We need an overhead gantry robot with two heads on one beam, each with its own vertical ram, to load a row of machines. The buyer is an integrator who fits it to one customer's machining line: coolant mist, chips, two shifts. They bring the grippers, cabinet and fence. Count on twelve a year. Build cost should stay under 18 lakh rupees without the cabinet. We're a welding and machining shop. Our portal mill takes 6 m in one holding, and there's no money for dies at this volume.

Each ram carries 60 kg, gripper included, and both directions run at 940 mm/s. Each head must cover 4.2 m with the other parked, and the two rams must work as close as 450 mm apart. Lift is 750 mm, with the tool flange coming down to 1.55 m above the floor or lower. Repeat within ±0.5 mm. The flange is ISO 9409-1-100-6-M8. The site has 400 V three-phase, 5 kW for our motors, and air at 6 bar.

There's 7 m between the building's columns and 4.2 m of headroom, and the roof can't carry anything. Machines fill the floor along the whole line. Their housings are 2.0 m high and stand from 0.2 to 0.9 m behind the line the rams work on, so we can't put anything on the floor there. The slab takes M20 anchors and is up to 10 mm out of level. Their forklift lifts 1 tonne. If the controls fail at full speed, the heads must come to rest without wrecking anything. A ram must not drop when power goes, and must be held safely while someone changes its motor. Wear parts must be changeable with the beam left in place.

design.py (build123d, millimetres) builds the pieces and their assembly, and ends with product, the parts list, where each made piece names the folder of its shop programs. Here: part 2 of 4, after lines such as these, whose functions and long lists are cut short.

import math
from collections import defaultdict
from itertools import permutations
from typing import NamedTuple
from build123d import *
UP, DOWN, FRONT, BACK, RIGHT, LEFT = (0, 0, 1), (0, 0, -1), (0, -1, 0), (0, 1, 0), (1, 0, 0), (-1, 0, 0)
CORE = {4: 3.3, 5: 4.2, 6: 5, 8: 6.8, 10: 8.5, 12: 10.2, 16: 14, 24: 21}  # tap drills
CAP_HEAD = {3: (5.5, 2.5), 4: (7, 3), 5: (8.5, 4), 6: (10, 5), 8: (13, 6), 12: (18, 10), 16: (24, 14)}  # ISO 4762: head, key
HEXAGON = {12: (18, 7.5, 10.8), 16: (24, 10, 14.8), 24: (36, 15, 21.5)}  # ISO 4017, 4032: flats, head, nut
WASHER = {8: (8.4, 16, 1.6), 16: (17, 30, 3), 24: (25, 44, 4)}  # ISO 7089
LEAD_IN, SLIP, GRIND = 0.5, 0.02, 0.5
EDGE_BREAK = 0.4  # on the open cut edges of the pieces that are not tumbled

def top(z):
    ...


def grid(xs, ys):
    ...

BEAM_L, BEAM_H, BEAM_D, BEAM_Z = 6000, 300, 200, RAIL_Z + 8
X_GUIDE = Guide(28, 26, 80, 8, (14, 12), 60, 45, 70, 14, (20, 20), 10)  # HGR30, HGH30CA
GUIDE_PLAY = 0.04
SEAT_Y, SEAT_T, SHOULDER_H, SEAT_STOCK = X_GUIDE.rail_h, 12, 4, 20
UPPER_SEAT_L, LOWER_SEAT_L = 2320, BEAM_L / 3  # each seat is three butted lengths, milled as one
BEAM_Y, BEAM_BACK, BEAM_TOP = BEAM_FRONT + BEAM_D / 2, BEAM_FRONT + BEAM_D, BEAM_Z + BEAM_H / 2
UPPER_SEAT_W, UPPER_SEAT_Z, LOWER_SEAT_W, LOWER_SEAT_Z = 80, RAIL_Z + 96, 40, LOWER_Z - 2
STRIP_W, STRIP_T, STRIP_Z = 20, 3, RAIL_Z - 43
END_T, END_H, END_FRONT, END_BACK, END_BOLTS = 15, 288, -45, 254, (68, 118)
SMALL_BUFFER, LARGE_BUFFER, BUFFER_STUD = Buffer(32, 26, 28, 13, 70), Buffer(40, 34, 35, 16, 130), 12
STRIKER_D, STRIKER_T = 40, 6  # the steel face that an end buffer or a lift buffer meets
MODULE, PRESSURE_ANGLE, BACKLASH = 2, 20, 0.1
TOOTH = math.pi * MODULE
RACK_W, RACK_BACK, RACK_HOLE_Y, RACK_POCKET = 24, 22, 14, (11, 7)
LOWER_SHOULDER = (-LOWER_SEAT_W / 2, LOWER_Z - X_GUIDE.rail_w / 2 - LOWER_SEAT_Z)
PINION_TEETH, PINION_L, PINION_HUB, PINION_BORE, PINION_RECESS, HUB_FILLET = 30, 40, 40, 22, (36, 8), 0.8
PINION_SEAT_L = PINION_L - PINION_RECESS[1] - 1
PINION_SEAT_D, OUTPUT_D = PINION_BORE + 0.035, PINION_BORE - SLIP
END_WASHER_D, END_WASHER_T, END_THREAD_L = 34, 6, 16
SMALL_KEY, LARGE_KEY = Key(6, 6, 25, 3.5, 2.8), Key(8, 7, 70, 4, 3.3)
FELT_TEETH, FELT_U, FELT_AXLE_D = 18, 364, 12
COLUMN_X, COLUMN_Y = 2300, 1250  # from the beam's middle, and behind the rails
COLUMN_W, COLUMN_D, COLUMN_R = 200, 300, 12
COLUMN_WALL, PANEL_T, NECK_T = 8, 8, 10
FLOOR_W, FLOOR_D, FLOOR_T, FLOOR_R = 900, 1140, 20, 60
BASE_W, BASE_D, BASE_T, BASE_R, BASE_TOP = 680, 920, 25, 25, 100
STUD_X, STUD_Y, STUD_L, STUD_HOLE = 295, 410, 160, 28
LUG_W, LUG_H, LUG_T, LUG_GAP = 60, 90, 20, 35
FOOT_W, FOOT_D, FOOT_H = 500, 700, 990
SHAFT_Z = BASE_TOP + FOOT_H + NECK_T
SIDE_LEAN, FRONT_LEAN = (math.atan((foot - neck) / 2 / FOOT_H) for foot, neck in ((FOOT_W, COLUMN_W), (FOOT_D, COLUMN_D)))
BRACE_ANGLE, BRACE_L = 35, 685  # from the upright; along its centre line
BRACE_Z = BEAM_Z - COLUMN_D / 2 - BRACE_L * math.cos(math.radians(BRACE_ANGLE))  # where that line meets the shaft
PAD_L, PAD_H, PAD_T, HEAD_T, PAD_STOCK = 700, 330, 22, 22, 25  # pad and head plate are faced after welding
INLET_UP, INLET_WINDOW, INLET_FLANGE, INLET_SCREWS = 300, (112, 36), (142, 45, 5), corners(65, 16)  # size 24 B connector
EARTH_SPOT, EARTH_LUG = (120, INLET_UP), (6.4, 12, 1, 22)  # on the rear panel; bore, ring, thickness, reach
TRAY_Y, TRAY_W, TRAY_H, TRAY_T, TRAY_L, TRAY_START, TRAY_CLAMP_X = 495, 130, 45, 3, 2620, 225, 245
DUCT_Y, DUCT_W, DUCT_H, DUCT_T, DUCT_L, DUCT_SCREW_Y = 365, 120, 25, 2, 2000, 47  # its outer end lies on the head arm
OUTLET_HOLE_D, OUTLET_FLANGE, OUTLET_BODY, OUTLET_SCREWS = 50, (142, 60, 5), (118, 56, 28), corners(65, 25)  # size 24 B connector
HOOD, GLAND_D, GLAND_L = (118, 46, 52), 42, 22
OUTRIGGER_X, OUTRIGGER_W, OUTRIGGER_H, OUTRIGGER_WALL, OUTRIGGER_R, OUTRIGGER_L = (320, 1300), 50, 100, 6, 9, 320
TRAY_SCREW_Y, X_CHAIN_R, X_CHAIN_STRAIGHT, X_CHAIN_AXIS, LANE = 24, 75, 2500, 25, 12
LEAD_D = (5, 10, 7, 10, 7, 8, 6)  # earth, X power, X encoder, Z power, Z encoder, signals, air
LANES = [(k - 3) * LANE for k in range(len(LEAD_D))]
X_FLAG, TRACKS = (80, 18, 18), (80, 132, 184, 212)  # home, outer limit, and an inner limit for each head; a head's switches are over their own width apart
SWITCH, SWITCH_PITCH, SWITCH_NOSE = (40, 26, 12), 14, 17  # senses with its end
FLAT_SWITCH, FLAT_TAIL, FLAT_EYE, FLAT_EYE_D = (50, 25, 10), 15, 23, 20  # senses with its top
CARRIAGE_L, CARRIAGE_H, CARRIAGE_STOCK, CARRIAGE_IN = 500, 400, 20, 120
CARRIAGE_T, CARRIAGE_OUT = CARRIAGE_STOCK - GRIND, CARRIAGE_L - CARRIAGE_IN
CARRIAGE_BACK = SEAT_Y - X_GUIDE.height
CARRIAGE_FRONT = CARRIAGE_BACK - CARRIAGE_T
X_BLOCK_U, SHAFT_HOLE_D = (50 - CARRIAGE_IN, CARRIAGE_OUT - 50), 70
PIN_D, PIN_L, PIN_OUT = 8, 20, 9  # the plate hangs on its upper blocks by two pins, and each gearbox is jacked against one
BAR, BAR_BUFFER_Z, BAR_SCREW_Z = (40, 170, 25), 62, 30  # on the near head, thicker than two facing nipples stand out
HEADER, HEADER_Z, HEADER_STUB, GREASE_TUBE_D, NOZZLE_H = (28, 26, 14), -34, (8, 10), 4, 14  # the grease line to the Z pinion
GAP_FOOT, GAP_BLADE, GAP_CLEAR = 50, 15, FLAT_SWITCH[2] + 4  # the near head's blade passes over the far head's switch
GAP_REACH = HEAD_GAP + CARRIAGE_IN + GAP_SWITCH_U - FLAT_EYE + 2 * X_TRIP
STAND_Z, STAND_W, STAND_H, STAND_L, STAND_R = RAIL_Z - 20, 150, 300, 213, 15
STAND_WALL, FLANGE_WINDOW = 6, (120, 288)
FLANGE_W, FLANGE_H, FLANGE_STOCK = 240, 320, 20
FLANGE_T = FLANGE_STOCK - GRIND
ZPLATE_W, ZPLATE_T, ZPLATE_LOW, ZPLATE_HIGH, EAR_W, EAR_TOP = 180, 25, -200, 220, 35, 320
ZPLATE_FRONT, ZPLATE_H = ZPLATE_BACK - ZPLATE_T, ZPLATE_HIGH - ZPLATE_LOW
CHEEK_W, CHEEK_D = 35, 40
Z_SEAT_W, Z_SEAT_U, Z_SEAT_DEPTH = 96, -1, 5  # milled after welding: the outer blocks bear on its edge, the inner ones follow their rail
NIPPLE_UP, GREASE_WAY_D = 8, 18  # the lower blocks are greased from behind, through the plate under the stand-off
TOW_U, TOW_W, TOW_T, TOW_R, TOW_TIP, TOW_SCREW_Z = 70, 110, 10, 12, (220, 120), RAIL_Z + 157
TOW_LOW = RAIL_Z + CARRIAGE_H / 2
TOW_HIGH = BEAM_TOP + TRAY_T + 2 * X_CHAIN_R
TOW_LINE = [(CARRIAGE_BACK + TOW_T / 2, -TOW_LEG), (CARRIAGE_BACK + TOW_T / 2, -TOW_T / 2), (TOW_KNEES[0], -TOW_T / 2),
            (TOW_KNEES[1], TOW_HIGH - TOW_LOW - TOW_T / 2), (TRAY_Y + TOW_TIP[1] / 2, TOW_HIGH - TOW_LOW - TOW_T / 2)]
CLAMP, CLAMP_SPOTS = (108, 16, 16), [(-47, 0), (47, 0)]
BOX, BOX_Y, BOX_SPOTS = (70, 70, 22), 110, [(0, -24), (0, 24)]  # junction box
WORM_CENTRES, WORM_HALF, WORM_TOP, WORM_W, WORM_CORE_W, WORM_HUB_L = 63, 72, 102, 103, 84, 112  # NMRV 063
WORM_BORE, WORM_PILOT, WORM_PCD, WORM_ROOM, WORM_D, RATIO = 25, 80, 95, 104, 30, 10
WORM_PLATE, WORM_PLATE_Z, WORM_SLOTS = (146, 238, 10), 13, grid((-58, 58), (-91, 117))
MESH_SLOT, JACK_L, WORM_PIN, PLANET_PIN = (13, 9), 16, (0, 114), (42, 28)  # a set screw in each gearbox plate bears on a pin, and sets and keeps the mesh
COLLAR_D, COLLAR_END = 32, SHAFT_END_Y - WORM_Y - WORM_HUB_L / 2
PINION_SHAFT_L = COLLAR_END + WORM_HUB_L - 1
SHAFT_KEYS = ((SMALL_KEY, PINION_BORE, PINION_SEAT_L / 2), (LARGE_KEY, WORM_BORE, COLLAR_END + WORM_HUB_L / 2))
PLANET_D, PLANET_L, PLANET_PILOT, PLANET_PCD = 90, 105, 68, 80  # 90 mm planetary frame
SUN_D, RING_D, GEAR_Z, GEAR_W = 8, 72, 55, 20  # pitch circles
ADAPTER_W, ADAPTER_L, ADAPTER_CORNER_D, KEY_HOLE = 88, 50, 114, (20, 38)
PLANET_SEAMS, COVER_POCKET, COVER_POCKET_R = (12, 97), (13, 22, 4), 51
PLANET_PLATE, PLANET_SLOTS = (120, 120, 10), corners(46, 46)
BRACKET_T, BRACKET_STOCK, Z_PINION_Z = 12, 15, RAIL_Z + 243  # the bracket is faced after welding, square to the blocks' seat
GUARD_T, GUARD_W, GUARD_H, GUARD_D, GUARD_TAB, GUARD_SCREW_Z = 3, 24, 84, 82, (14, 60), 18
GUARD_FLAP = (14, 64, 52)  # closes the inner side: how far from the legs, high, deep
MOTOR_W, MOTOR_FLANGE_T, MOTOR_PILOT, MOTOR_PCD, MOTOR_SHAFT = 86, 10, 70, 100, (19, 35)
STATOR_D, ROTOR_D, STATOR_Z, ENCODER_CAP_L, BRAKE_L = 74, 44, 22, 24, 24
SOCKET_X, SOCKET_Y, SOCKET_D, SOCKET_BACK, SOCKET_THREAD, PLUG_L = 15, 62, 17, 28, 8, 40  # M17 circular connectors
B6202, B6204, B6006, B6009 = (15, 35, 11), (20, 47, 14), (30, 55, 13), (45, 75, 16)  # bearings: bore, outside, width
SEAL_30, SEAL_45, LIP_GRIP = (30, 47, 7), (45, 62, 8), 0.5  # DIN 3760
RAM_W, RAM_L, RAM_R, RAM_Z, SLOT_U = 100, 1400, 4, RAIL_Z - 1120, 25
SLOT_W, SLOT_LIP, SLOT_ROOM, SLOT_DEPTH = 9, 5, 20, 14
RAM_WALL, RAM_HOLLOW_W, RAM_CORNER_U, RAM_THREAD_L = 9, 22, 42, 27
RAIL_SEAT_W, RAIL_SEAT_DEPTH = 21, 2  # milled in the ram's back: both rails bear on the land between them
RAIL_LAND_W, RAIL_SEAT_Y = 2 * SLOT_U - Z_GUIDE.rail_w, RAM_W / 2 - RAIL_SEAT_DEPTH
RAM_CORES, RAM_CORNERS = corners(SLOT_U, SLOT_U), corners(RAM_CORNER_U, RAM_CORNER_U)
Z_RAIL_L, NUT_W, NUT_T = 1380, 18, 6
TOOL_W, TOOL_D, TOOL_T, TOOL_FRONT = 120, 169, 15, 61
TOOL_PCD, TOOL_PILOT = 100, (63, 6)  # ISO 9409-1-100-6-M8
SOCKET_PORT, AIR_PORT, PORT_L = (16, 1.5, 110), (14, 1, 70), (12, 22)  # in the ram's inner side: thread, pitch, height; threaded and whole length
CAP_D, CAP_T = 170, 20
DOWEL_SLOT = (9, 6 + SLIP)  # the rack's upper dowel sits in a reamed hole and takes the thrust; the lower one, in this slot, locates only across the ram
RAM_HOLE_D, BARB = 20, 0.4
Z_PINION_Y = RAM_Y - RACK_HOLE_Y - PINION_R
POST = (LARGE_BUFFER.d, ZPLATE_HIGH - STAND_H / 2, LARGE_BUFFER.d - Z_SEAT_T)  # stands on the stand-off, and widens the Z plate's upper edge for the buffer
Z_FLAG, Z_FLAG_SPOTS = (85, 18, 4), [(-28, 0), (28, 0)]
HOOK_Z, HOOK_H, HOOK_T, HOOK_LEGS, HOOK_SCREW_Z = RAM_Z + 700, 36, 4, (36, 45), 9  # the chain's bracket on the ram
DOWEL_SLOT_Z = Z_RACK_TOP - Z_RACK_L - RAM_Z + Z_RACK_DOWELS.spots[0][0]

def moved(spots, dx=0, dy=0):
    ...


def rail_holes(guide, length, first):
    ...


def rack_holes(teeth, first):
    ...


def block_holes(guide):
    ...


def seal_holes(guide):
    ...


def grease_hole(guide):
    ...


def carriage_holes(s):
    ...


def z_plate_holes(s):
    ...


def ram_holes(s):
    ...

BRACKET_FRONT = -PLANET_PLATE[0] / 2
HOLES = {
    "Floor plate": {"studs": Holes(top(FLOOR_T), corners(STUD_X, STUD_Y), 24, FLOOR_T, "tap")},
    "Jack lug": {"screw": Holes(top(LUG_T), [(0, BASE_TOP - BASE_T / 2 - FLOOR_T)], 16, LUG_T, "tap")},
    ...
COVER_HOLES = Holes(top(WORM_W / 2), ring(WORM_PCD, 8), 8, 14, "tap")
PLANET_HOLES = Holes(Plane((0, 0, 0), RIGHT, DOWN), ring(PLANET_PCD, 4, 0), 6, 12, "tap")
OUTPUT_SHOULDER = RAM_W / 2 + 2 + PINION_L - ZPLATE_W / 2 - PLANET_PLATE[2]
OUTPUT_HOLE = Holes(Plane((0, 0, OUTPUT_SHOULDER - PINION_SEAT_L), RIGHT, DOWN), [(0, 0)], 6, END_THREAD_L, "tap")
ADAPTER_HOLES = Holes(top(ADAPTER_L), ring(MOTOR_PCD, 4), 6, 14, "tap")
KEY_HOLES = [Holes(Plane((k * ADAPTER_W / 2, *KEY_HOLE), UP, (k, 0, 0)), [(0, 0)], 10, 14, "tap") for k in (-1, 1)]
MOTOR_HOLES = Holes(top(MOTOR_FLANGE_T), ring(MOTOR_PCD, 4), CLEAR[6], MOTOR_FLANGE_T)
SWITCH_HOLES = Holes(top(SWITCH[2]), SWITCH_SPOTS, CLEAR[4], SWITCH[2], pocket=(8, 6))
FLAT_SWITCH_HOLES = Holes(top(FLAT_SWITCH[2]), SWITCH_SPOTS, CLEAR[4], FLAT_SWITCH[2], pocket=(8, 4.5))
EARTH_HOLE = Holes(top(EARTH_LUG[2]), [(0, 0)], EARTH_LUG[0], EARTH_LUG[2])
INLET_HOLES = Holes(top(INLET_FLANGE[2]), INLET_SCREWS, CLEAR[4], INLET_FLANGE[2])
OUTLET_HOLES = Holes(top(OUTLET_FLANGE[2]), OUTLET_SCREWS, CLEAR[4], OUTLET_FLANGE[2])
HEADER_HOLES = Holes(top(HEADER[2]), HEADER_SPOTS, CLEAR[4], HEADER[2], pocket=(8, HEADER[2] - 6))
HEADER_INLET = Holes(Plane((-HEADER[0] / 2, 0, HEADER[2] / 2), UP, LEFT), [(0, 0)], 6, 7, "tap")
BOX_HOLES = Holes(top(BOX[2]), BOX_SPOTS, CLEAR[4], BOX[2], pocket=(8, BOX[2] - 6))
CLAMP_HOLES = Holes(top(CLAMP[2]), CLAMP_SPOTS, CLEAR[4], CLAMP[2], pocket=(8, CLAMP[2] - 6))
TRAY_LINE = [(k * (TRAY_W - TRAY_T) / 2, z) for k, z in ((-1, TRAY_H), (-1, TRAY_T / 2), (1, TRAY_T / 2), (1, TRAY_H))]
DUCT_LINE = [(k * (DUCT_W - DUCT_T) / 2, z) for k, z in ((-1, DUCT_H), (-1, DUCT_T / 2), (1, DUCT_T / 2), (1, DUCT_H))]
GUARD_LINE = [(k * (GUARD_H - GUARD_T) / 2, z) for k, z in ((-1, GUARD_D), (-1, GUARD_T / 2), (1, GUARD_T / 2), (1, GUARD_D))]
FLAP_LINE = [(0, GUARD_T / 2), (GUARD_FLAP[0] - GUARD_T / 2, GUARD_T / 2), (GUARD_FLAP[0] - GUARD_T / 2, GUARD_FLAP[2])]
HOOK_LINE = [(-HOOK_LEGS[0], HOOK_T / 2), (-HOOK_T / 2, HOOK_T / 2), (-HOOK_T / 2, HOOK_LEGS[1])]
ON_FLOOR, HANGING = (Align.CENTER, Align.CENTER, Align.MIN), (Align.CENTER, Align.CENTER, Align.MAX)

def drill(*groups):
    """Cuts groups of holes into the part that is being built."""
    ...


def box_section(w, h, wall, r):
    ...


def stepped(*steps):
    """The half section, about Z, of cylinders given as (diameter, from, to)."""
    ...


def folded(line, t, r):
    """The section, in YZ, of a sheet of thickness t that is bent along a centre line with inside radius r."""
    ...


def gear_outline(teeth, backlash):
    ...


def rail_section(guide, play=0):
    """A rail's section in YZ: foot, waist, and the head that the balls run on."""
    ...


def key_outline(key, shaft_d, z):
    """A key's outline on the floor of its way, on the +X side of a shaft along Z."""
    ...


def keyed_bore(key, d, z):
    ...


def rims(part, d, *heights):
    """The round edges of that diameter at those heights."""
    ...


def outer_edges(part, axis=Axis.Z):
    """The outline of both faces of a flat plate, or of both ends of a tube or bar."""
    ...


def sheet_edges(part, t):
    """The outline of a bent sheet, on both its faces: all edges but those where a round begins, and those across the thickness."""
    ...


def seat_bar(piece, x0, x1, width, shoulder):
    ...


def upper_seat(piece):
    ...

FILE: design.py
def make_upper_seat_end():
    return upper_seat("Upper seat end")


def make_lower_seat():
    return seat_bar("Lower seat", 0, LOWER_SEAT_L, LOWER_SEAT_W, LOWER_SHOULDER)


def make_bright_strip():
    with BuildPart() as p:
        Box(BEAM_L, STRIP_W, STRIP_T, align=ON_FLOOR)
    return p.part


def make_end_plate():
    with BuildPart() as p:
        with BuildSketch(), Locations(((END_FRONT + END_BACK) / 2 - BEAM_Y, 0)):
            RectangleRounded(END_BACK - END_FRONT, END_H, 5)
        extrude(amount=END_T)
        chamfer(outer_edges(p), EDGE_BREAK)
        drill(*HOLES["End plate"].values())
    return p.part


def make_outrigger():
    with BuildPart() as p:
        extrude(Plane.XZ * box_section(OUTRIGGER_W, OUTRIGGER_H, OUTRIGGER_WALL, OUTRIGGER_R), -OUTRIGGER_L)
        chamfer(p.edges().group_by(Axis.Y)[-1], EDGE_BREAK)
        drill(*HOLES["Outrigger"].values())
    return p.part


def make_tray():
    with BuildPart() as p:
        extrude(folded(TRAY_LINE, TRAY_T, TRAY_T), TRAY_L, dir=RIGHT)
        chamfer(sheet_edges(p, TRAY_T), EDGE_BREAK)
        drill(*HOLES["Tray"].values())
    return p.part


def make_duct():
    with BuildPart() as p:
        extrude(folded(DUCT_LINE, DUCT_T, DUCT_T), DUCT_L, dir=RIGHT)
        chamfer(sheet_edges(p, DUCT_T), EDGE_BREAK)
        drill(*HOLES["Duct"].values())
    return p.part


def make_x_flag():
    with BuildPart() as p:
        Box(*X_FLAG, align=ON_FLOOR)
        drill(*HOLES["X flag"].values())
    return p.part


# ======== Carriage
def carriage_plate(s):
    with BuildPart() as p:
        with BuildSketch(), Locations((s * (CARRIAGE_L / 2 - CARRIAGE_IN), 0)):
            RectangleRounded(CARRIAGE_L, CARRIAGE_H, 5)
        extrude(amount=CARRIAGE_T)
        chamfer(outer_edges(p), EDGE_BREAK)
        drill(*carriage_holes(s).values())
    return p.part


def make_carriage_plate_near():
    return carriage_plate(-1)


def make_carriage_plate_far():
    return carriage_plate(1)


def make_striker():
    with BuildPart() as p:
        Cylinder(STRIKER_D / 2, STRIKER_T, align=ON_FLOOR)
        chamfer(rims(p, STRIKER_D, STRIKER_T), LEAD_IN)
        drill(*HOLES["Striker"].values())
    return p.part


def make_buffer_bar():
    with BuildPart() as p:
        Box(*BAR, align=ON_FLOOR)
        drill(*HOLES["Buffer bar"].values())
    return p.part


def make_gap_blade():
    with BuildPart() as p:
        with BuildSketch() as outline:
            Rectangle(GAP_FOOT, GAP_CLEAR + GAP_BLADE, align=(Align.MAX, Align.MIN))
            with Locations((0, GAP_CLEAR)):
                Rectangle(GAP_REACH, GAP_BLADE, align=Align.MIN)
            fillet([outline.vertices().sort_by_distance((0, GAP_CLEAR))[0], *outline.vertices().group_by(Axis.X)[-1]], GAP_BLADE / 5)
        extrude(amount=GAP_BLADE)
        drill(*HOLES["Gap blade"].values())
    return p.part


def make_flange():
    with BuildPart() as p:
        with BuildSketch():
            RectangleRounded(FLANGE_W, FLANGE_H, 5)
            RectangleRounded(*FLANGE_WINDOW, 10, mode=Mode.SUBTRACT)
        extrude(amount=FLANGE_T)
        chamfer(outer_edges(p), EDGE_BREAK)
        drill(*HOLES["Flange"].values())
    return p.part


def make_standoff():
    with BuildPart() as p:
        extrude(Plane.XZ * box_section(STAND_W, STAND_H, STAND_WALL, STAND_R), STAND_L)
        drill(*HOLES["Standoff"].values())
    return p.part


def z_plate(s):
    with BuildPart() as p:
        with BuildSketch():
            with Locations((0, ZPLATE_LOW)):
                Rectangle(ZPLATE_W, ZPLATE_H, align=(Align.CENTER, Align.MIN))
            with Locations((s * (ZPLATE_W - EAR_W) / 2, 0)):
                Rectangle(EAR_W, EAR_TOP, align=(Align.CENTER, Align.MIN))
        extrude(amount=ZPLATE_T)
        fillet(p.edges().filter_by(Axis.Z).sort_by_distance((s * (ZPLATE_W / 2 - EAR_W), ZPLATE_HIGH, 0))[0], ZPLATE_T / 2)
        chamfer(outer_edges(p), EDGE_BREAK)
        with Locations((s * Z_SEAT_U, 0, ZPLATE_T)):
            Box(Z_SEAT_W, 2 * ZPLATE_H, Z_SEAT_DEPTH, align=HANGING, mode=Mode.SUBTRACT)
        drill(*z_plate_holes(s).values())
    return p.part


def make_z_plate_near():
    return z_plate(-1)


def make_z_plate_far():
    return z_plate(1)


def make_drive_cheek():
    with BuildPart() as p:
        with Locations((0, ZPLATE_LOW + ZPLATE_H / 2)):
            Box(CHEEK_W, ZPLATE_H, CHEEK_D, align=ON_FLOOR)
        chamfer(outer_edges(p, Axis.Y), EDGE_BREAK)
    return p.part


def make_switch_cheek():
    with BuildPart() as p:
        with Locations((0, ZPLATE_LOW + ZPLATE_H / 2)):
            Box(CHEEK_W, ZPLATE_H, CHEEK_D, align=ON_FLOOR)
        chamfer(outer_edges(p, Axis.Y), EDGE_BREAK)
        drill(*HOLES["Switch cheek"].values())
    return p.part


def make_gearbox_bracket():
    back, notch = ZPLATE_FRONT - Z_PINION_Y, Z_PINION_Z - STAND_Z - ZPLATE_HIGH + CHEEK_D / 2
    with BuildPart() as p:
        with BuildSketch() as outline:
            with Locations((back, 0)):
                Rectangle(back - BRACKET_FRONT, PLANET_PLATE[1], align=(Align.MAX, Align.CENTER))
            fillet(outline.vertices().group_by(Axis.X)[0], 6)
            with Locations(*grid((back,), (-notch, notch))):  # room for the cheek, on either head
                Rectangle(CHEEK_D, CHEEK_D, align=(Align.MAX, Align.CENTER), mode=Mode.SUBTRACT)
            Circle(SHAFT_HOLE_D / 2, mode=Mode.SUBTRACT)
        extrude(amount=BRACKET_T)
        chamfer(outer_edges(p), EDGE_BREAK)
        drill(*HOLES["Gearbox bracket"].values())
    return p.part


def make_pinion_guard():
    with BuildPart() as p:
        extrude(folded(GUARD_LINE, GUARD_T, GUARD_T), GUARD_W, dir=RIGHT)
        extrude(Rot(0, 0, 90) * folded(FLAP_LINE, GUARD_T, GUARD_T), GUARD_FLAP[1] / 2, both=True)
        with Locations((GUARD_W, 0)):
            Box(*GUARD_TAB, GUARD_T, align=(Align.MIN, Align.CENTER, Align.MIN))
        drill(*HOLES["Pinion guard"].values())
    return p.part


def make_tow_arm():
    with BuildPart() as p:
        extrude(folded(TOW_LINE, TOW_T, TOW_R), TOW_W / 2, both=True)
        with BuildSketch(top(TOW_HIGH - TOW_LOW)), Locations((0, TRAY_Y)):
            RectangleRounded(*TOW_TIP, TOW_R)
        extrude(amount=-TOW_T)
        chamfer(sheet_edges(p, TOW_T), EDGE_BREAK)
        drill(*HOLES["Tow arm"].values())
    return p.part


def make_worm_plate():
    with BuildPart() as p:
        with BuildSketch():
            with Locations((0, WORM_PLATE_Z)):
                RectangleRounded(*WORM_PLATE[:2], 6)
            with Locations(*WORM_SLOTS, WORM_PIN):
                SlotOverall(*MESH_SLOT, rotation=90, mode=Mode.SUBTRACT)
        extrude(amount=WORM_PLATE[2])
        drill(*HOLES["Worm plate"].values())
        chamfer(rims(p, WORM_PILOT, 0), LEAD_IN)
    return p.part


def make_planetary_plate():
    with BuildPart() as p:
        with BuildSketch():
            RectangleRounded(*PLANET_PLATE[:2], 6)
            with Locations(*PLANET_SLOTS, PLANET_PIN):
                SlotOverall(*MESH_SLOT, mode=Mode.SUBTRACT)
        extrude(amount=PLANET_PLATE[2])
        drill(*HOLES["Planetary plate"].values())
        chamfer(rims(p, PLANET_PILOT, 0), LEAD_IN)
    return p.part


def make_pinion():
    with BuildPart() as p:
        extrude(gear_outline(PINION_TEETH, BACKLASH), RACK_W, dir=UP)
        Cylinder(PINION_HUB / 2, PINION_L, align=ON_FLOOR)
        Cylinder(PINION_RECESS[0] / 2, PINION_RECESS[1], align=ON_FLOOR, mode=Mode.SUBTRACT)
        Hole(PINION_BORE / 2)
        chamfer(rims(p, PINION_BORE, PINION_L) + rims(p, PINION_HUB, PINION_L), 2 * LEAD_IN)
        fillet(rims(p, PINION_HUB, RACK_W) + rims(p, *PINION_RECESS), HUB_FILLET)
        extrude(keyed_bore(SMALL_KEY, PINION_BORE, 0), PINION_L, mode=Mode.SUBTRACT)
    return p.part


def make_pinion_shaft():
    with BuildPart() as p:
        revolve(stepped((PINION_SEAT_D, 0, PINION_SEAT_L), (COLLAR_D, PINION_SEAT_L, COLLAR_END), (WORM_BORE - SLIP, COLLAR_END, PINION_SHAFT_L)))
        chamfer(rims(p, PINION_BORE, 0) + rims(p, COLLAR_D, PINION_SEAT_L, COLLAR_END) + rims(p, WORM_BORE, PINION_SHAFT_L), LEAD_IN)
        for key, d, z in SHAFT_KEYS:
            extrude(key_outline(key, d, z), key.h, mode=Mode.SUBTRACT)
        drill(*HOLES["Pinion shaft"].values())
    return p.part


def make_end_washer():
    with BuildPart() as p:
        Cylinder(END_WASHER_D / 2, END_WASHER_T, align=ON_FLOOR)
        chamfer(rims(p, END_WASHER_D, END_WASHER_T), LEAD_IN)
        drill(*HOLES["End washer"].values())
    return p.part


# ======== Ram
def ram_section():
    face, room = RAM_W / 2, SLOT_ROOM / 2
    lip, shoulder, floor = face - SLOT_LIP, face - SLOT_LIP - NUT_T - 0.5, face - SLOT_DEPTH
    half = [(face + 1, SLOT_W / 2), (lip, SLOT_W / 2), (lip, room), (shoulder, room), (floor, room - shoulder + floor)]
    with BuildSketch(mode=Mode.PRIVATE) as section:
        RectangleRounded(RAM_W, RAM_W, RAM_R)
        with PolarLocations(0, 4), Locations((0, -SLOT_U), (0, SLOT_U)):
            Polygon(*half, *[(x, -y) for x, y in half[::-1]], align=None, mode=Mode.SUBTRACT)
        for turn in (0, 90):
            RectangleRounded(RAM_W - 2 * RAM_WALL, RAM_HOLLOW_W, 1, rotation=turn, mode=Mode.SUBTRACT)
        Circle(SLOT_U, mode=Mode.SUBTRACT)
        with Locations(*RAM_CORES, *RAM_CORNERS):
            Circle(CORE[8] / 2, mode=Mode.SUBTRACT)
    return section.sketch


def ram_profile(s):
    with BuildPart() as p:
        extrude(ram_section(), RAM_L)
        with BuildSketch(), Locations(*[(k * (RAIL_LAND_W + RAIL_SEAT_W) / 2, RAM_W / 2) for k in (-1, 1)]):
            Rectangle(RAIL_SEAT_W, 2 * RAIL_SEAT_DEPTH)
        extrude(amount=RAM_L, mode=Mode.SUBTRACT)
        with BuildSketch(Plane((s * RAM_W / 2, 0, DOWEL_SLOT_Z), UP, (s, 0, 0))):
            SlotOverall(*DOWEL_SLOT)
        extrude(amount=-RAM_WALL, mode=Mode.SUBTRACT)
        drill(*ram_holes(s).values())
    return p.part


def make_ram():
    return ram_profile(-1)


def make_ram_far():
    return ram_profile(1)


def make_nut_strip():
    with BuildPart() as p:
        Box(Z_RAIL_L, NUT_W, NUT_T, align=(Align.MIN, Align.CENTER, Align.MIN))
        drill(*HOLES["Nut strip"].values())
    return p.part


def make_tool_plate():
    with BuildPart() as p:
        with BuildSketch(), Locations((0, TOOL_D / 2 - TOOL_FRONT)):
            RectangleRounded(TOOL_W, TOOL_D, RAM_R)
        extrude(amount=TOOL_T)
        drill(*HOLES["Tool plate"].values())
        chamfer(rims(p, TOOL_PILOT[0], TOOL_T), LEAD_IN)
    return p.part


def make_top_plate():
    with BuildPart() as p:
        with BuildSketch(), Locations((0, (CAP_D - RAM_W) / 2)):
            RectangleRounded(RAM_W, CAP_D, RAM_R)
        extrude(amount=CAP_T)
        drill(*HOLES["Top plate"].values())
    return p.part


def make_stop_post():
    with BuildPart() as p:
        Box(*POST, align=ON_FLOOR)
        drill(*HOLES["Stop post"].values())
    return p.part


def make_z_flag():
    with BuildPart() as p:
        with BuildSketch():
            RectangleRounded(*Z_FLAG[:2], 2)
        extrude(amount=Z_FLAG[2])
        drill(*HOLES["Z flag"].values())
    return p.part


def make_chain_bracket():
    with BuildPart() as p:
        extrude(folded(HOOK_LINE, HOOK_T, HOOK_T), HOOK_H / 2, both=True)
        drill(*HOLES["Chain bracket"].values())
    return p.part


# ======== Bought guides and racks
def make_rail(guide, length, first):
    with BuildPart() as p:
        extrude(rail_section(guide), length, dir=RIGHT)
        drill(rail_holes(guide, length, first))
    return p.part


def make_rail_cap():
    with BuildPart() as p:
        Cylinder(X_GUIDE.pocket[0] / 2, 3.5, align=HANGING)
    return p.part


def make_block(guide):
    with BuildPart() as p:
        with Locations((0, 0, guide.height)):
            Box(guide.body_l, guide.block_w, guide.height - guide.rail_h / 4, align=HANGING)
        extrude(rail_section(guide, GUIDE_PLAY), guide.body_l, both=True, mode=Mode.SUBTRACT)
        drill(*block_holes(guide))
    return p.part


def make_block_seal(guide):
    with BuildPart() as p:
        with Locations((0, 0, guide.height - 1)):
            Box(guide.seal_l, guide.block_w - 1, guide.height - 1 - guide.rail_h / 4, align=HANGING)
        chamfer(p.edges().filter_by(Axis.X).group_by(Axis.Z)[-1], 3)
        extrude(rail_section(guide, 2 * GUIDE_PLAY), guide.seal_l, both=True, mode=Mode.SUBTRACT)
        drill(grease_hole(guide), seal_holes(guide))
    return p.part


def make_nipple():
    with BuildPart() as p:  # DIN 71412 A M6
        revolve(stepped((6, -5, 0), (4, 0, 8)))
        with BuildSketch():
            RegularPolygon(3.5, 6, major_radius=False)
        extrude(amount=3)
        with Locations((0, 0, 8)):
            Sphere(3.2)
    return p.part


def make_angle_nipple():
    with BuildPart() as p:  # DIN 71412 C M6; its head points along X
        Cylinder(3, 5, align=HANGING)
        Box(9, 9, 12, align=ON_FLOOR)
        with Locations(Plane((0, 0, NIPPLE_UP), BACK, RIGHT)):
            Cylinder(2, 11, align=ON_FLOOR)
            with Locations((0, 0, 11)):
                Sphere(3.2)
    return p.part


def make_grease_header():
    with BuildPart() as p:
        Box(*HEADER, align=ON_FLOOR)
        chamfer(p.edges().filter_by(Axis.Z), 1)
        with Locations(Plane((HEADER[0] / 2, 0, HEADER[2] / 2), BACK, RIGHT)):
            Cylinder(HEADER_STUB[0] / 2, HEADER_STUB[1], align=ON_FLOOR)
        drill(HEADER_HOLES, HEADER_INLET, HEADER_INLET._replace(d=GREASE_TUBE_D / 2, depth=HEADER[0] + HEADER_STUB[1]))
    return p.part


def make_grease_nozzle():
    with BuildPart() as p:
        revolve(stepped((6, -8, 0), (HEADER_STUB[0], 0, NOZZLE_H)))
        with BuildSketch():
            RegularPolygon(5, 6, major_radius=False)
        extrude(amount=5)
        Hole(GREASE_TUBE_D / 4)
    return p.part


def make_rack(teeth, first, *more_holes):
    slope = math.tan(math.radians(PRESSURE_ANGLE))
    root, tip = 1.25 * MODULE, -MODULE
    flank = [(TOOTH / 4 - root * slope, root), (TOOTH / 4 - tip * slope, tip)]
    tooth = flank + [(TOOTH - x, y) for x, y in flank[::-1]]
    with BuildPart() as p:
        with BuildSketch():
            Polygon((0, RACK_BACK), (0, root), *[q for k in range(teeth) for q in moved(tooth, k * TOOTH)], (teeth * TOOTH, root), (teeth * TOOTH, RACK_BACK), align=None)
        extrude(amount=RACK_W)
        drill(rack_holes(teeth, first), *more_holes)
    return p.part


def make_felt_pinion():
    with BuildPart() as p:
        extrude(gear_outline(FELT_TEETH, 2 * BACKLASH), RACK_W, dir=UP)
        Hole(FELT_AXLE_D / 2)
    return p.part


def make_felt_axle():
    shoulder, end = SEAT_Y - CARRIAGE_BACK, SEAT_Y - CARRIAGE_FRONT
    with BuildPart() as p:
        revolve(stepped((18, -3, -0.2), (FELT_AXLE_D - 0.1, -1, shoulder), (18, RACK_W + 0.2, shoulder), (10, shoulder, end)))
        revolve(stepped((3, RACK_W / 2, end), (6, end - 7, end)), mode=Mode.SUBTRACT)
        with Locations((0, 0, RACK_W / 2 + 2)):
            Cylinder(1, FELT_AXLE_D, rotation=(90, 0, 0), mode=Mode.SUBTRACT)
    return p.part


def make_buffer(size):
    with BuildPart() as p:
        Cone(size.d / 2, size.tip / 2, size.length, align=ON_FLOOR)
        fillet(rims(p, size.tip, size.length), size.d / 10)
        Cylinder(4, BUFFER_STUD, align=HANGING)
    return p.part


# ======== Bought gearboxes and motors
def make_bearing(bore, outside, width):
    with BuildPart() as p:
        Cylinder(outside / 2, width, align=ON_FLOOR)
        Hole(bore / 2)
        with BuildSketch(top(0), top(width - 0.5)):
            Circle(outside / 2 - (outside - bore) / 8)
            Circle(bore / 2 + (outside - bore) / 8, mode=Mode.SUBTRACT)
        extrude(amount=0.5, mode=Mode.SUBTRACT)
    return p.part


def make_lip_seal(bore, outside, width):
    with BuildPart() as p:
        r, lip = outside / 2, bore / 2 - LIP_GRIP
        with BuildSketch(Plane.XZ):
            Polygon((r, 0), (r, width), (lip + 2, width), (lip, 2.5), (lip, 1), (lip + 2.5, 1), (lip + 3.5, width - 2), (r - 2, width - 2), (r - 2, 0), align=None)
        revolve()
    return p.part


JOURNAL = 0.04  # what a shaft is under its bearing's bore
WORM_TAIL, WORM_NECK, WHEEL_BEARING_Z = -60, 55, 24
WHEEL_SEAL_Z = WORM_W / 2 + 2 - SEAL_45[2]
PLANET_BEARING_Z, PLANET_SEAL_Z, MOTOR_BEARING_Z = (5, 30, 90), -4, 2


def make_worm_housing():
    """The output's axis is Y; the worm lies above it along X, and the motor is at +X."""
    height, middle = WORM_HALF + WORM_TOP, (WORM_TOP - WORM_HALF) / 2
    with BuildPart() as p:
        with BuildSketch(Plane.XZ), Locations((0, middle)):
            RectangleRounded(2 * WORM_HALF, height, 5)
        extrude(amount=WORM_W / 2, both=True)
        with BuildSketch(Plane.XZ.offset(WORM_CORE_W / 2), Plane.XZ.offset(-WORM_W / 2)), Locations((0, middle)):  # sunk faces
            RectangleRounded(2 * WORM_HALF - 12, height - 14, 4)
        extrude(amount=(WORM_W - WORM_CORE_W) / 2, mode=Mode.SUBTRACT)
        with BuildSketch(*[Plane.XZ.offset(10 * k - 3) for k in range(-3, 4)]):  # gaps between the cooling fins
            with Locations((0, middle)):
                Rectangle(2 * WORM_HALF, height)
                RectangleRounded(2 * WORM_HALF - 14, height - 12, 24, mode=Mode.SUBTRACT)
            with Locations((0, WORM_CENTRES)):
                Rectangle(2 * WORM_HALF, 66, mode=Mode.SUBTRACT)
        extrude(amount=6, mode=Mode.SUBTRACT)
        with BuildSketch(Plane.XZ), Locations(*grid((-54, 54), (-54,))):  # foot holes
            Circle(4.25)
        extrude(amount=WORM_W, both=True, mode=Mode.SUBTRACT)
        with Locations(*[(0, 0, z) for z in (68, 78, 88)]):  # ribs over the worm
            Box(2 * WORM_HALF - 8, WORM_CORE_W + 6, 3)
        Cylinder(WORM_ROOM / 2, WORM_W, rotation=(90, 0, 0), mode=Mode.SUBTRACT)
        worm = Plane((0, 0, WORM_CENTRES), BACK, RIGHT)
        revolve(worm * stepped((B6204[1], WORM_TAIL, WORM_TAIL + B6204[2]), (WORM_D + 10, WORM_TAIL - 3, WORM_HALF), (B6006[1], WORM_NECK, WORM_HALF)),
                Axis(worm.origin, RIGHT), mode=Mode.SUBTRACT)
        with Locations((0, 0, WORM_TOP)):  # oil filler
            Cylinder(11, 8, align=HANGING)
            Cylinder(5, 22, align=HANGING, mode=Mode.SUBTRACT)
    return p.part


def make_worm_cover():
    with BuildPart() as p:
        revolve(stepped((WORM_ROOM, WHEEL_BEARING_Z, WORM_CORE_W / 2), (WORM_PILOT - 2 * SLIP, WORM_CORE_W / 2, WORM_W / 2 + 3)))
        with BuildSketch(top(WORM_CORE_W / 2)) as outline:
            RegularPolygon(60, 8, major_radius=False, rotation=22.5)
            fillet(outline.vertices(), 20)
        extrude(amount=(WORM_W - WORM_CORE_W) / 2)
        revolve(stepped((B6009[1], 0, WHEEL_BEARING_Z + B6009[2]), (SEAL_45[1] - 6, 0, WORM_W), (SEAL_45[1], WHEEL_SEAL_Z, WORM_W)), mode=Mode.SUBTRACT)
        with BuildSketch(top(WORM_W / 2)), PolarLocations(COVER_POCKET_R, 8, 22.5):  # pockets between the ribs
            RectangleRounded(*COVER_POCKET[:2], 3)
        extrude(amount=-COVER_POCKET[2], mode=Mode.SUBTRACT)
        drill(COVER_HOLES)
    return p.part


def make_oil_plug():
    with BuildPart() as p:
        with BuildSketch():
            RegularPolygon(7, 6, major_radius=False)
        extrude(amount=5)
        Cylinder(5, 10, align=HANGING)
    return p.part


def make_worm_wheel():
    with BuildPart() as p:
        revolve(stepped((B6009[0] - JOURNAL, -WORM_HUB_L / 2, WORM_HUB_L / 2), (52, 0.1 - WHEEL_BEARING_Z, WHEEL_BEARING_Z - 0.1), (2 * WORM_CENTRES - WORM_D - 0.4, -14, 14)))
        extrude(keyed_bore(LARGE_KEY, WORM_BORE, 0), WORM_HUB_L, both=True, mode=Mode.SUBTRACT)
    return p.part


def make_worm():
    end = WORM_HALF + ADAPTER_L - 5
    with BuildPart() as p:
        revolve(stepped((B6204[0] - JOURNAL, WORM_TAIL, 0), (26, WORM_TAIL + B6204[2] + 0.1, WORM_NECK), (WORM_D, -28, 28),
                        (36, WORM_NECK - 5, WORM_NECK - 0.1), (B6006[0] - JOURNAL, WORM_NECK - 1, end), (46, end - 14, end)))
        extrude(keyed_bore(SMALL_KEY, MOTOR_SHAFT[0], end), 2 - MOTOR_SHAFT[1], mode=Mode.SUBTRACT)
    return p.part

def make_adapter():
    with BuildPart() as p:
        with BuildSketch():
            Rectangle(ADAPTER_W, ADAPTER_W)
        extrude(amount=ADAPTER_L)
        with BuildSketch(Plane.XZ):  # the corners are turned, and run out toward the gearbox
            Polygon((0, 0), (PLANET_D / 2, 0), (ADAPTER_CORNER_D / 2, 18), (ADAPTER_CORNER_D / 2, ADAPTER_L), (0, ADAPTER_L), align=None)
        revolve(mode=Mode.INTERSECT)
        revolve(stepped((SEAL_30[1], 0, SEAL_30[2]), (40, 0, ADAPTER_L), (58, 20, ADAPTER_L), (MOTOR_PILOT, ADAPTER_L - 4, ADAPTER_L)), mode=Mode.SUBTRACT)
        with Locations((0, *KEY_HOLE)):  # key holes for the clamp hub
            Cylinder(5, ADAPTER_W, rotation=(0, 90, 0), mode=Mode.SUBTRACT)
        drill(ADAPTER_HOLES)
    return p.part


def make_planetary_housing():
    with BuildPart() as p:
        revolve(stepped((PLANET_PILOT - 2 * SLIP, PLANET_SEAL_Z, 0), (PLANET_D, 0, PLANET_L)))
        chamfer(rims(p, PLANET_D, 0, PLANET_L), 1)
        revolve(stepped((SEAL_30[1], PLANET_SEAL_Z, PLANET_L), *[(B6006[1], z, z + B6006[2]) for z in PLANET_BEARING_Z], (RING_D, GEAR_Z - 10, GEAR_Z + GEAR_W + 10)), mode=Mode.SUBTRACT)
        with Locations(*[(0, 0, z) for z in PLANET_SEAMS]):  # seams of the output flange and the input cover
            Torus(PLANET_D / 2, LEAD_IN, mode=Mode.SUBTRACT)
        drill(PLANET_HOLES)
    return p.part


def make_planet_carrier():
    end = OUTPUT_SHOULDER - PINION_SEAT_L
    with BuildPart() as p:
        revolve(stepped((OUTPUT_D, end, 0), (B6006[0] - JOURNAL, OUTPUT_SHOULDER, GEAR_Z - 1), (36, PLANET_BEARING_Z[1] + B6006[2] + 0.1, GEAR_Z - 1),
                        (36, PLANET_BEARING_Z[0] + B6006[2] + 0.1, PLANET_BEARING_Z[1] - 0.1), (RING_D - 6, GEAR_Z - 9, GEAR_Z)))
        with Locations((0, 0, GEAR_Z)), PolarLocations((RING_D + SUN_D) / 4, 3):
            Cylinder(5, GEAR_W, align=ON_FLOOR)
        with BuildSketch(top(GEAR_Z + GEAR_W)):
            Circle(RING_D / 2 - 3)
            Circle(SUN_D, mode=Mode.SUBTRACT)
        extrude(amount=6)
        extrude(key_outline(SMALL_KEY, PINION_BORE, end + PINION_SEAT_L / 2), SMALL_KEY.h, mode=Mode.SUBTRACT)
        drill(OUTPUT_HOLE)
    return p.part


def make_sleeve(bore, outside, length):
    """A planet, its needle cage, a stator pack, a brake's magnet or its disc."""
    with BuildPart() as p:
        Cylinder(outside / 2, length, align=ON_FLOOR)
        Hole(bore / 2)
    return p.part


def make_sun():
    end = PLANET_L + ADAPTER_L - 5
    with BuildPart() as p:
        revolve(stepped((SUN_D, GEAR_Z, end), (36, PLANET_BEARING_Z[2] - 4, PLANET_BEARING_Z[2] - 0.1), (B6006[0] - JOURNAL, PLANET_BEARING_Z[2] - 1, end), (46, end - 14, end)))
        extrude(keyed_bore(SMALL_KEY, MOTOR_SHAFT[0], end), 2 - MOTOR_SHAFT[1], mode=Mode.SUBTRACT)
    return p.part


def make_motor_case(length):
    """The flange stands on z = 0, and the two sockets are at +Y."""
    with BuildPart() as p:
        with BuildSketch():
            RectangleRounded(MOTOR_W, MOTOR_W, 7)
        extrude(amount=MOTOR_FLANGE_T)
        with BuildSketch() as frame:
            Rectangle(MOTOR_W, MOTOR_W)
            chamfer(frame.vertices(), 25)
        extrude(amount=length)
        revolve(stepped((MOTOR_PILOT - 2 * SLIP, -3, 0), (STATOR_D, length, length + ENCODER_CAP_L)))
        fillet(rims(p, STATOR_D, length + ENCODER_CAP_L), 4)
        with Locations(*[(k * SOCKET_X, SOCKET_Y, length - SOCKET_BACK) for k in (-1, 1)]):
            Cylinder(11, 24, align=ON_FLOOR)
            Box(20, SOCKET_Y - MOTOR_W / 2 + 2, 24, align=(Align.CENTER, Align.MAX, Align.MIN))
            Cylinder(SOCKET_D / 2, SOCKET_THREAD, align=HANGING)
        rear = length - 3 - B6202[2]
        revolve(stepped((22, -3, length), (B6204[1], MOTOR_BEARING_Z, STATOR_Z), (STATOR_D, STATOR_Z - 4, rear), (B6202[1], rear, length - 3),
                        (STATOR_D - 6, length, length + ENCODER_CAP_L - 3)), mode=Mode.SUBTRACT)
        drill(MOTOR_HOLES)
    return p.part


def make_rotor(length, stack):
    with BuildPart() as p:
        revolve(stepped((MOTOR_SHAFT[0] - SLIP, -MOTOR_SHAFT[1], 0), (B6204[0] - JOURNAL, -2, STATOR_Z), (24, MOTOR_BEARING_Z + B6204[2] + 0.1, STATOR_Z),
                        (ROTOR_D, STATOR_Z, STATOR_Z + stack), (19, 0, length - 3.1 - B6202[2]), (B6202[0] - JOURNAL, 0, length - 2), (8, 0, length + 12)))
        extrude(key_outline(SMALL_KEY, MOTOR_SHAFT[0], -20), SMALL_KEY.h)
    return p.part


def make_encoder():
    with BuildPart() as p:
        revolve(stepped((46, 0, 14), (56, 14, 16)))
        revolve(stepped((8.5, 0, 13)), mode=Mode.SUBTRACT)
    return p.part


# ======== Bought electrics and fittings
def make_plug():
    with BuildPart() as p:
        revolve(stepped((22, 0, 16), (19, 16, PLUG_L - 8), (15, 0, PLUG_L)))
        Cylinder(SOCKET_D / 2, SOCKET_THREAD + 1, align=ON_FLOOR, mode=Mode.SUBTRACT)
    return p.part


def make_switch():
    with BuildPart() as p:
        with Locations((SWITCH_NOSE - SWITCH[0] / 2, 0)):
            Box(*SWITCH, align=ON_FLOOR)
        fillet(p.edges().filter_by(Axis.Z), 2)
        drill(SWITCH_HOLES)
    return p.part


def make_flat_switch():
    with BuildPart() as p:
        with Locations((FLAT_SWITCH[0] / 2 - FLAT_TAIL, 0)):
            Box(*FLAT_SWITCH, align=ON_FLOOR)
        fillet(p.edges().filter_by(Axis.Z), 2)
        with Locations((FLAT_EYE, 0, FLAT_SWITCH[2])):  # the sensing face
            Cylinder(FLAT_EYE_D / 2, 0.2, align=HANGING, mode=Mode.SUBTRACT)
        drill(FLAT_SWITCH_HOLES)
    return p.part


def make_earth_lug():
    _, ring_d, t, reach = EARTH_LUG
    with BuildPart() as p:
        Cylinder(ring_d / 2, t, align=ON_FLOOR)
        Box(reach, ring_d / 2, t, align=(Align.MIN, Align.CENTER, Align.MIN))
        with Locations(Plane((reach, 0, 3.5), BACK, RIGHT)):
            Cylinder(3.2, reach / 2, align=HANGING)
        drill(EARTH_HOLE)
    return p.part


def make_inlet():
    with BuildPart() as p:
        Box(*INLET_FLANGE, align=ON_FLOOR)
        Box(INLET_WINDOW[0] + 6, INLET_WINDOW[1] + 6, 28, align=ON_FLOOR)
        Box(INLET_WINDOW[0] - 6, INLET_WINDOW[1] - 4, 2 * PANEL_T, align=HANGING)
        with Locations((0, 0, 12)):
            Box(*INLET_WINDOW, 16, align=ON_FLOOR, mode=Mode.SUBTRACT)
            with GridLocations(16, 0, 6, 1):  # one module for each lead but the earth wire
                Box(14, 28, 12, align=ON_FLOOR)
        drill(INLET_HOLES)
    return p.part


def make_outlet():
    with BuildPart() as p:
        Box(*OUTLET_FLANGE, align=ON_FLOOR)
        Box(*OUTLET_BODY, align=ON_FLOOR)
        revolve(stepped((OUTLET_HOLE_D - 1, -2 * COLUMN_WALL, 0)))  # its neck lines the hole in the arm
        revolve(stepped((OUTLET_HOLE_D - 6, -2 * COLUMN_WALL, OUTLET_FLANGE[2])), mode=Mode.SUBTRACT)
        drill(OUTLET_HOLES)
    return p.part


def make_outlet_hood():
    with BuildPart() as p:
        Box(*HOOD, align=ON_FLOOR)
        fillet(p.edges().filter_by(Axis.X).group_by(Axis.Z)[-1], 5)
        with Locations(Plane((HOOD[0] / 2, 0, HOOD[2] / 2), BACK, RIGHT)):
            Cylinder(GLAND_D / 2, GLAND_L, align=ON_FLOOR)
    return p.part


def make_junction_box():
    with BuildPart() as p:
        Box(*BOX, align=ON_FLOOR)
        fillet(p.edges().filter_by(Axis.Z), 4)
        chamfer(p.edges().group_by(Axis.Z)[-1], 1.5)
        drill(BOX_HOLES)
    return p.part


def make_cable_clamp():
    with BuildPart() as p:
        Box(*CLAMP, align=ON_FLOOR)
        with BuildSketch(Plane.XZ):  # a split insert grips each lead; drawn closed
            for lane, d in zip(LANES, LEAD_D):
                with Locations((-lane, LANE / 2)):
                    Circle(d / 2)
        extrude(amount=CLAMP[1], both=True, mode=Mode.SUBTRACT)
        drill(CLAMP_HOLES)
    return p.part


def make_chain_end(size, holes):
    length, width, height, wall = size
    with BuildPart() as p:
        Box(length, width, height, align=ON_FLOOR)
        fillet(p.edges().filter_by(Axis.Y).group_by(Axis.Z)[-1], 8)
        with Locations((0, 0, wall)):
            Box(length, width - 2 * wall, height, align=ON_FLOOR, mode=Mode.SUBTRACT)
        drill(holes)
    return p.part


def make_bush(d, length):
    with BuildPart() as p:
        revolve(stepped((d - 0.2, -length - 1, 0), (d + 6, 0, 2)))
        with Locations((0, 0, -length - 0.5)):
            Cone(d / 2 - 2 * BARB, d / 2 + BARB, 3, align=HANGING)
        Hole(d / 2 - 1.5)
        with Locations((0, 0, -1)), PolarLocations(d / 2, 8):  # slits between the barbed fingers
            Box(6, 1.5, 2 * length, align=HANGING, mode=Mode.SUBTRACT)
    return p.part


def make_port(d, bore):
    """The tool's M12 socket, or its air coupling."""
    with BuildPart() as p:
        revolve(stepped((d, -PORT_L[0], 0), (d - 3, -PORT_L[1], 0)))
        with BuildSketch():
            RegularPolygon((d + 3) / 2, 6, major_radius=False)
        extrude(amount=3)
        Hole(bore / 2)
    return p.part


# ======== Fasteners
def make_cap_screw(d, length):
    head, key = CAP_HEAD[d]
    with BuildPart() as p:
        revolve(stepped((d, -length, 0), (head, 0, d)))
        chamfer(rims(p, head, d), d / 10)
        with BuildSketch(top(d)):
            RegularPolygon(key / 2, 6, major_radius=False)
        extrude(amount=-0.55 * d, mode=Mode.SUBTRACT)
    return p.part


def make_sunk_screw(d, length):
    with BuildPart() as p:
        Cylinder(d / 2, length, align=HANGING)
        Cone(d / 2, 1.12 * d, 0.62 * d, align=HANGING)
        with BuildSketch():
            RegularPolygon(0.32 * d, 6, major_radius=False)
        extrude(amount=-0.44 * d, mode=Mode.SUBTRACT)
    return p.part


def make_set_screw(d, length):
    with BuildPart() as p:
        Cylinder(d / 2, length, align=HANGING)
        chamfer(rims(p, d, -length), 0.6)
        with BuildSketch():
            RegularPolygon(d / 4, 6, major_radius=False)
        extrude(amount=-0.4 * length, mode=Mode.SUBTRACT)
    return p.part


def make_bolt(d, length):
    with BuildPart() as p:
        with BuildSketch():
            RegularPolygon(HEXAGON[d][0] / 2, 6, major_radius=False)
        extrude(amount=HEXAGON[d][1])
        Cylinder(d / 2, length, align=HANGING)
    return p.part


def make_nut(d):
    with BuildPart() as p:
        with BuildSketch():
            RegularPolygon(HEXAGON[d][0] / 2, 6, major_radius=False)
        extrude(amount=HEXAGON[d][2])
        Hole(d / 2)
    return p.part


def make_key(key):
    with BuildPart() as p:
        with BuildSketch():
            SlotOverall(key.length, key.w)
        extrude(amount=key.h)
    return p.part


def make_dowel(d, length):
    with BuildPart() as p:
        Cylinder(d / 2, length, align=ON_FLOOR)
        chamfer(rims(p, d, 0, length), d / 10)
    return p.part


def make_stud():
    with BuildPart() as p:
        Cylinder(12, STUD_L, align=HANGING)
    return p.part


def make_slot_nut():
    with BuildPart() as p:
        Box(14, NUT_W, NUT_T, align=HANGING)
        Hole(2)
    return p.part


# ======== Where each copy stands, in the order of assembly
PLACES, BODIES, JOINS = defaultdict(list), defaultdict(list, frame=[]), []


def at(origin, z=UP, x=None):
    return Plane(origin, x_dir=x or (BACK if abs(Vector(z).X) > 0.5 else RIGHT), z_dir=z).location


def put(piece, body, *places):
    """Adds copies of a piece to a body, and gives their names."""
    names = [f"{piece}-{len(PLACES[piece]) + k + 1}" for k in range(len(places))]
    PLACES[piece] += places
    BODIES[body] += names
    return names


def step(names, way=None, travel=60):
    return {"put": names, "from": [round(v, 6) for v in way], "travel": travel} if way else {"put": names}


def group(name, steps, way=None, travel=60):
    return [{"group": name, "steps": steps}, step([f"@{name}"], way, travel)]


def join(how, these, those):
    JOINS.extend([a, b, how] for a in these for b in those)


def mouths(place, holes, lift=0):
    """Where a head bears at each of these holes."""
    return [place * holes.face.location * Pos(x, y, lift - (holes.pocket[1] if holes.pocket else 0)) for x, y in holes.spots]


def fit(piece, body, places, travel=45):
    """A step in which like pieces come in along their own axes."""
    return step(put(piece, body, *places), tuple(Plane(places[0]).z_dir), travel)


def screw(piece, body, holes, *places, lift=0):
    return fit(piece, body, [m for place in places for m in mouths(place, holes, lift)])


def pins(body, holder, places):
    """Pins that stand out of the holder's faces at these places: m6 in H7, with retaining compound"""
    driven = fit("Dowel 8x20", body, [place * Pos(0, 0, PIN_OUT - PIN_L) for place in places], PIN_L)
    join("press", driven["put"], holder)
    return driven


def jack_screw(body, place, hole):
    return fit("Jack screw", body, mouths(place, hole, JACK_L - hole.depth), JACK_L + 2)


def strikers(body, places):
    return [fit("Striker", body, places, 20), screw("Sunk screw M6x20", body, HOLES["Striker"]["screw"], *places)]


def adapter_plugs(body, place):
    return [fit("Adapter plug", body, mouths(place, holes), 12) for holes in KEY_HOLES]


def panel(s, turn, half, lean):
    return Pos(BEAM_L / 2 + s * COLUMN_X, COLUMN_Y, BASE_TOP) * Rot(0, 0, turn) * Pos(0, -half, 0) * Rot(90 - math.degrees(lean), 0, 0) * Pos(0, 0, -PANEL_T)


def column(s):
    """A floor plate with its studs, and the welded column that is levelled on them. All welds are MAG."""
    x, n, f = BEAM_L / 2 + s * COLUMN_X, (3 + s) // 2, "frame"
    floor, studs = at((x, COLUMN_Y, 0)), HOLES["Floor plate"]["studs"]
    nut, washer, lift = HEXAGON[24][2], WASHER[24][2], BASE_TOP - FLOOR_T
    lug_places = [at((x + k * STUD_X, COLUMN_Y + BASE_D / 2 + LUG_GAP, FLOOR_T), BACK, LEFT) for k in (-1, 1)]
    plate, lugs = put("Floor plate", f, floor), put("Jack lug", f, *lug_places)
    join("weld", lugs, plate)
    steps = [*group(f"floor plate {n}", [step(plate), step(lugs, UP)], UP if s > 0 else None),
             screw("Stud", f, studs, floor, lift=STUD_L - FLOOR_T),
             screw("Stud nut", f, studs, floor),
             fit("Nut M24", f, mouths(floor, studs, lift - BASE_T - washer - nut), STUD_L),
             fit("Washer M24", f, mouths(floor, studs, lift - BASE_T - washer), STUD_L)]
    steps[-3]["travel"] = STUD_L
    join("weld", steps[-3]["put"], plate)  # jammed on their studs, then welded: they add their thread to the plate's

    rear_place = panel(s, 180, FOOT_D / 2, FRONT_LEAN)
    base = put("Base plate", f, at((x, COLUMN_Y, BASE_TOP - BASE_T)))
    sides = put("Foot side panel", f, panel(s, 90, FOOT_W / 2, SIDE_LEAN), panel(s, -90, FOOT_W / 2, SIDE_LEAN))
    front, rear = put("Foot front panel", f, panel(s, 0, FOOT_D / 2, FRONT_LEAN)), put("Foot rear panel", f, rear_place)
    neck = put("Neck plate", f, at((x, COLUMN_Y, SHAFT_Z - NECK_T)))
    shaft, arm = put("Column shaft", f, at((x, COLUMN_Y, SHAFT_Z))), put("Head arm", f, at((x, COLUMN_Y, BEAM_Z)))
    brace = put("Knee brace", f, Pos(x, COLUMN_Y - COLUMN_D / 2, BRACE_Z) * Rot(BRACE_ANGLE, 0, 0))
    head_plate = put("Head plate", f, pad_place(s, PAD_T))
    join("weld", sides + front + rear, base + neck)
    join("weld", sides, front + rear)
    join("weld", shaft, neck + arm + brace)
    join("weld", arm, brace + head_plate)
    inlet, earth = rear_place * Pos(0, INLET_UP, PANEL_T), rear_place * Pos(*EARTH_SPOT, PANEL_T) * Rot(0, 0, 180)
    jack = HOLES["Jack lug"]["screw"]
    cover, outlet = at((x, COLUMN_Y + COLUMN_D / 2, BEAM_Z), BACK), at((x, DUCT_Y, BEAM_TOP), UP, (-s, 0, 0))
    return [*steps,
            *group(f"column {n}", [step(base), step(sides, UP), step(front, FRONT), step(rear, BACK), step(neck, UP), step(shaft, UP),
                                   step(arm, UP), step(brace, (0, -1, -1)), step(head_plate, FRONT)], UP, 150),
            fit("Washer M24", f, mouths(floor, studs, lift), 90),
            fit("Nut M24", f, mouths(floor, studs, lift + washer), 90),
            fit("Nut M24", f, mouths(floor, studs, lift + washer + nut), 90),
            fit("Bolt M16x60", f, [m for place in lug_places for m in mouths(place, jack, 60 - LUG_T - LUG_GAP)], 70),
            fit("Inlet", f, [inlet]), screw("Screw M4x12", f, INLET_HOLES, inlet),
            step(put("Outlet", f, outlet) + put("Outlet hood", f, outlet * Pos(0, 0, OUTLET_BODY[2])), UP), screw("Screw M4x12", f, OUTLET_HOLES, outlet),
            fit("Hand cover", f, [cover]), screw("Screw M6x10", f, HOLES["Hand cover"]["screws"], cover),
            fit("Earth lug", f, [earth]), screw("Earth screw", f, EARTH_HOLE, earth)]


def pad_place(s, back=0):
    return at((BEAM_L / 2 + s * COLUMN_X, BEAM_BACK + back, BEAM_Z), BACK, LEFT)


def end_place(s):
    return at((BEAM_L if s > 0 else -END_T, BEAM_Y, BEAM_Z), RIGHT)
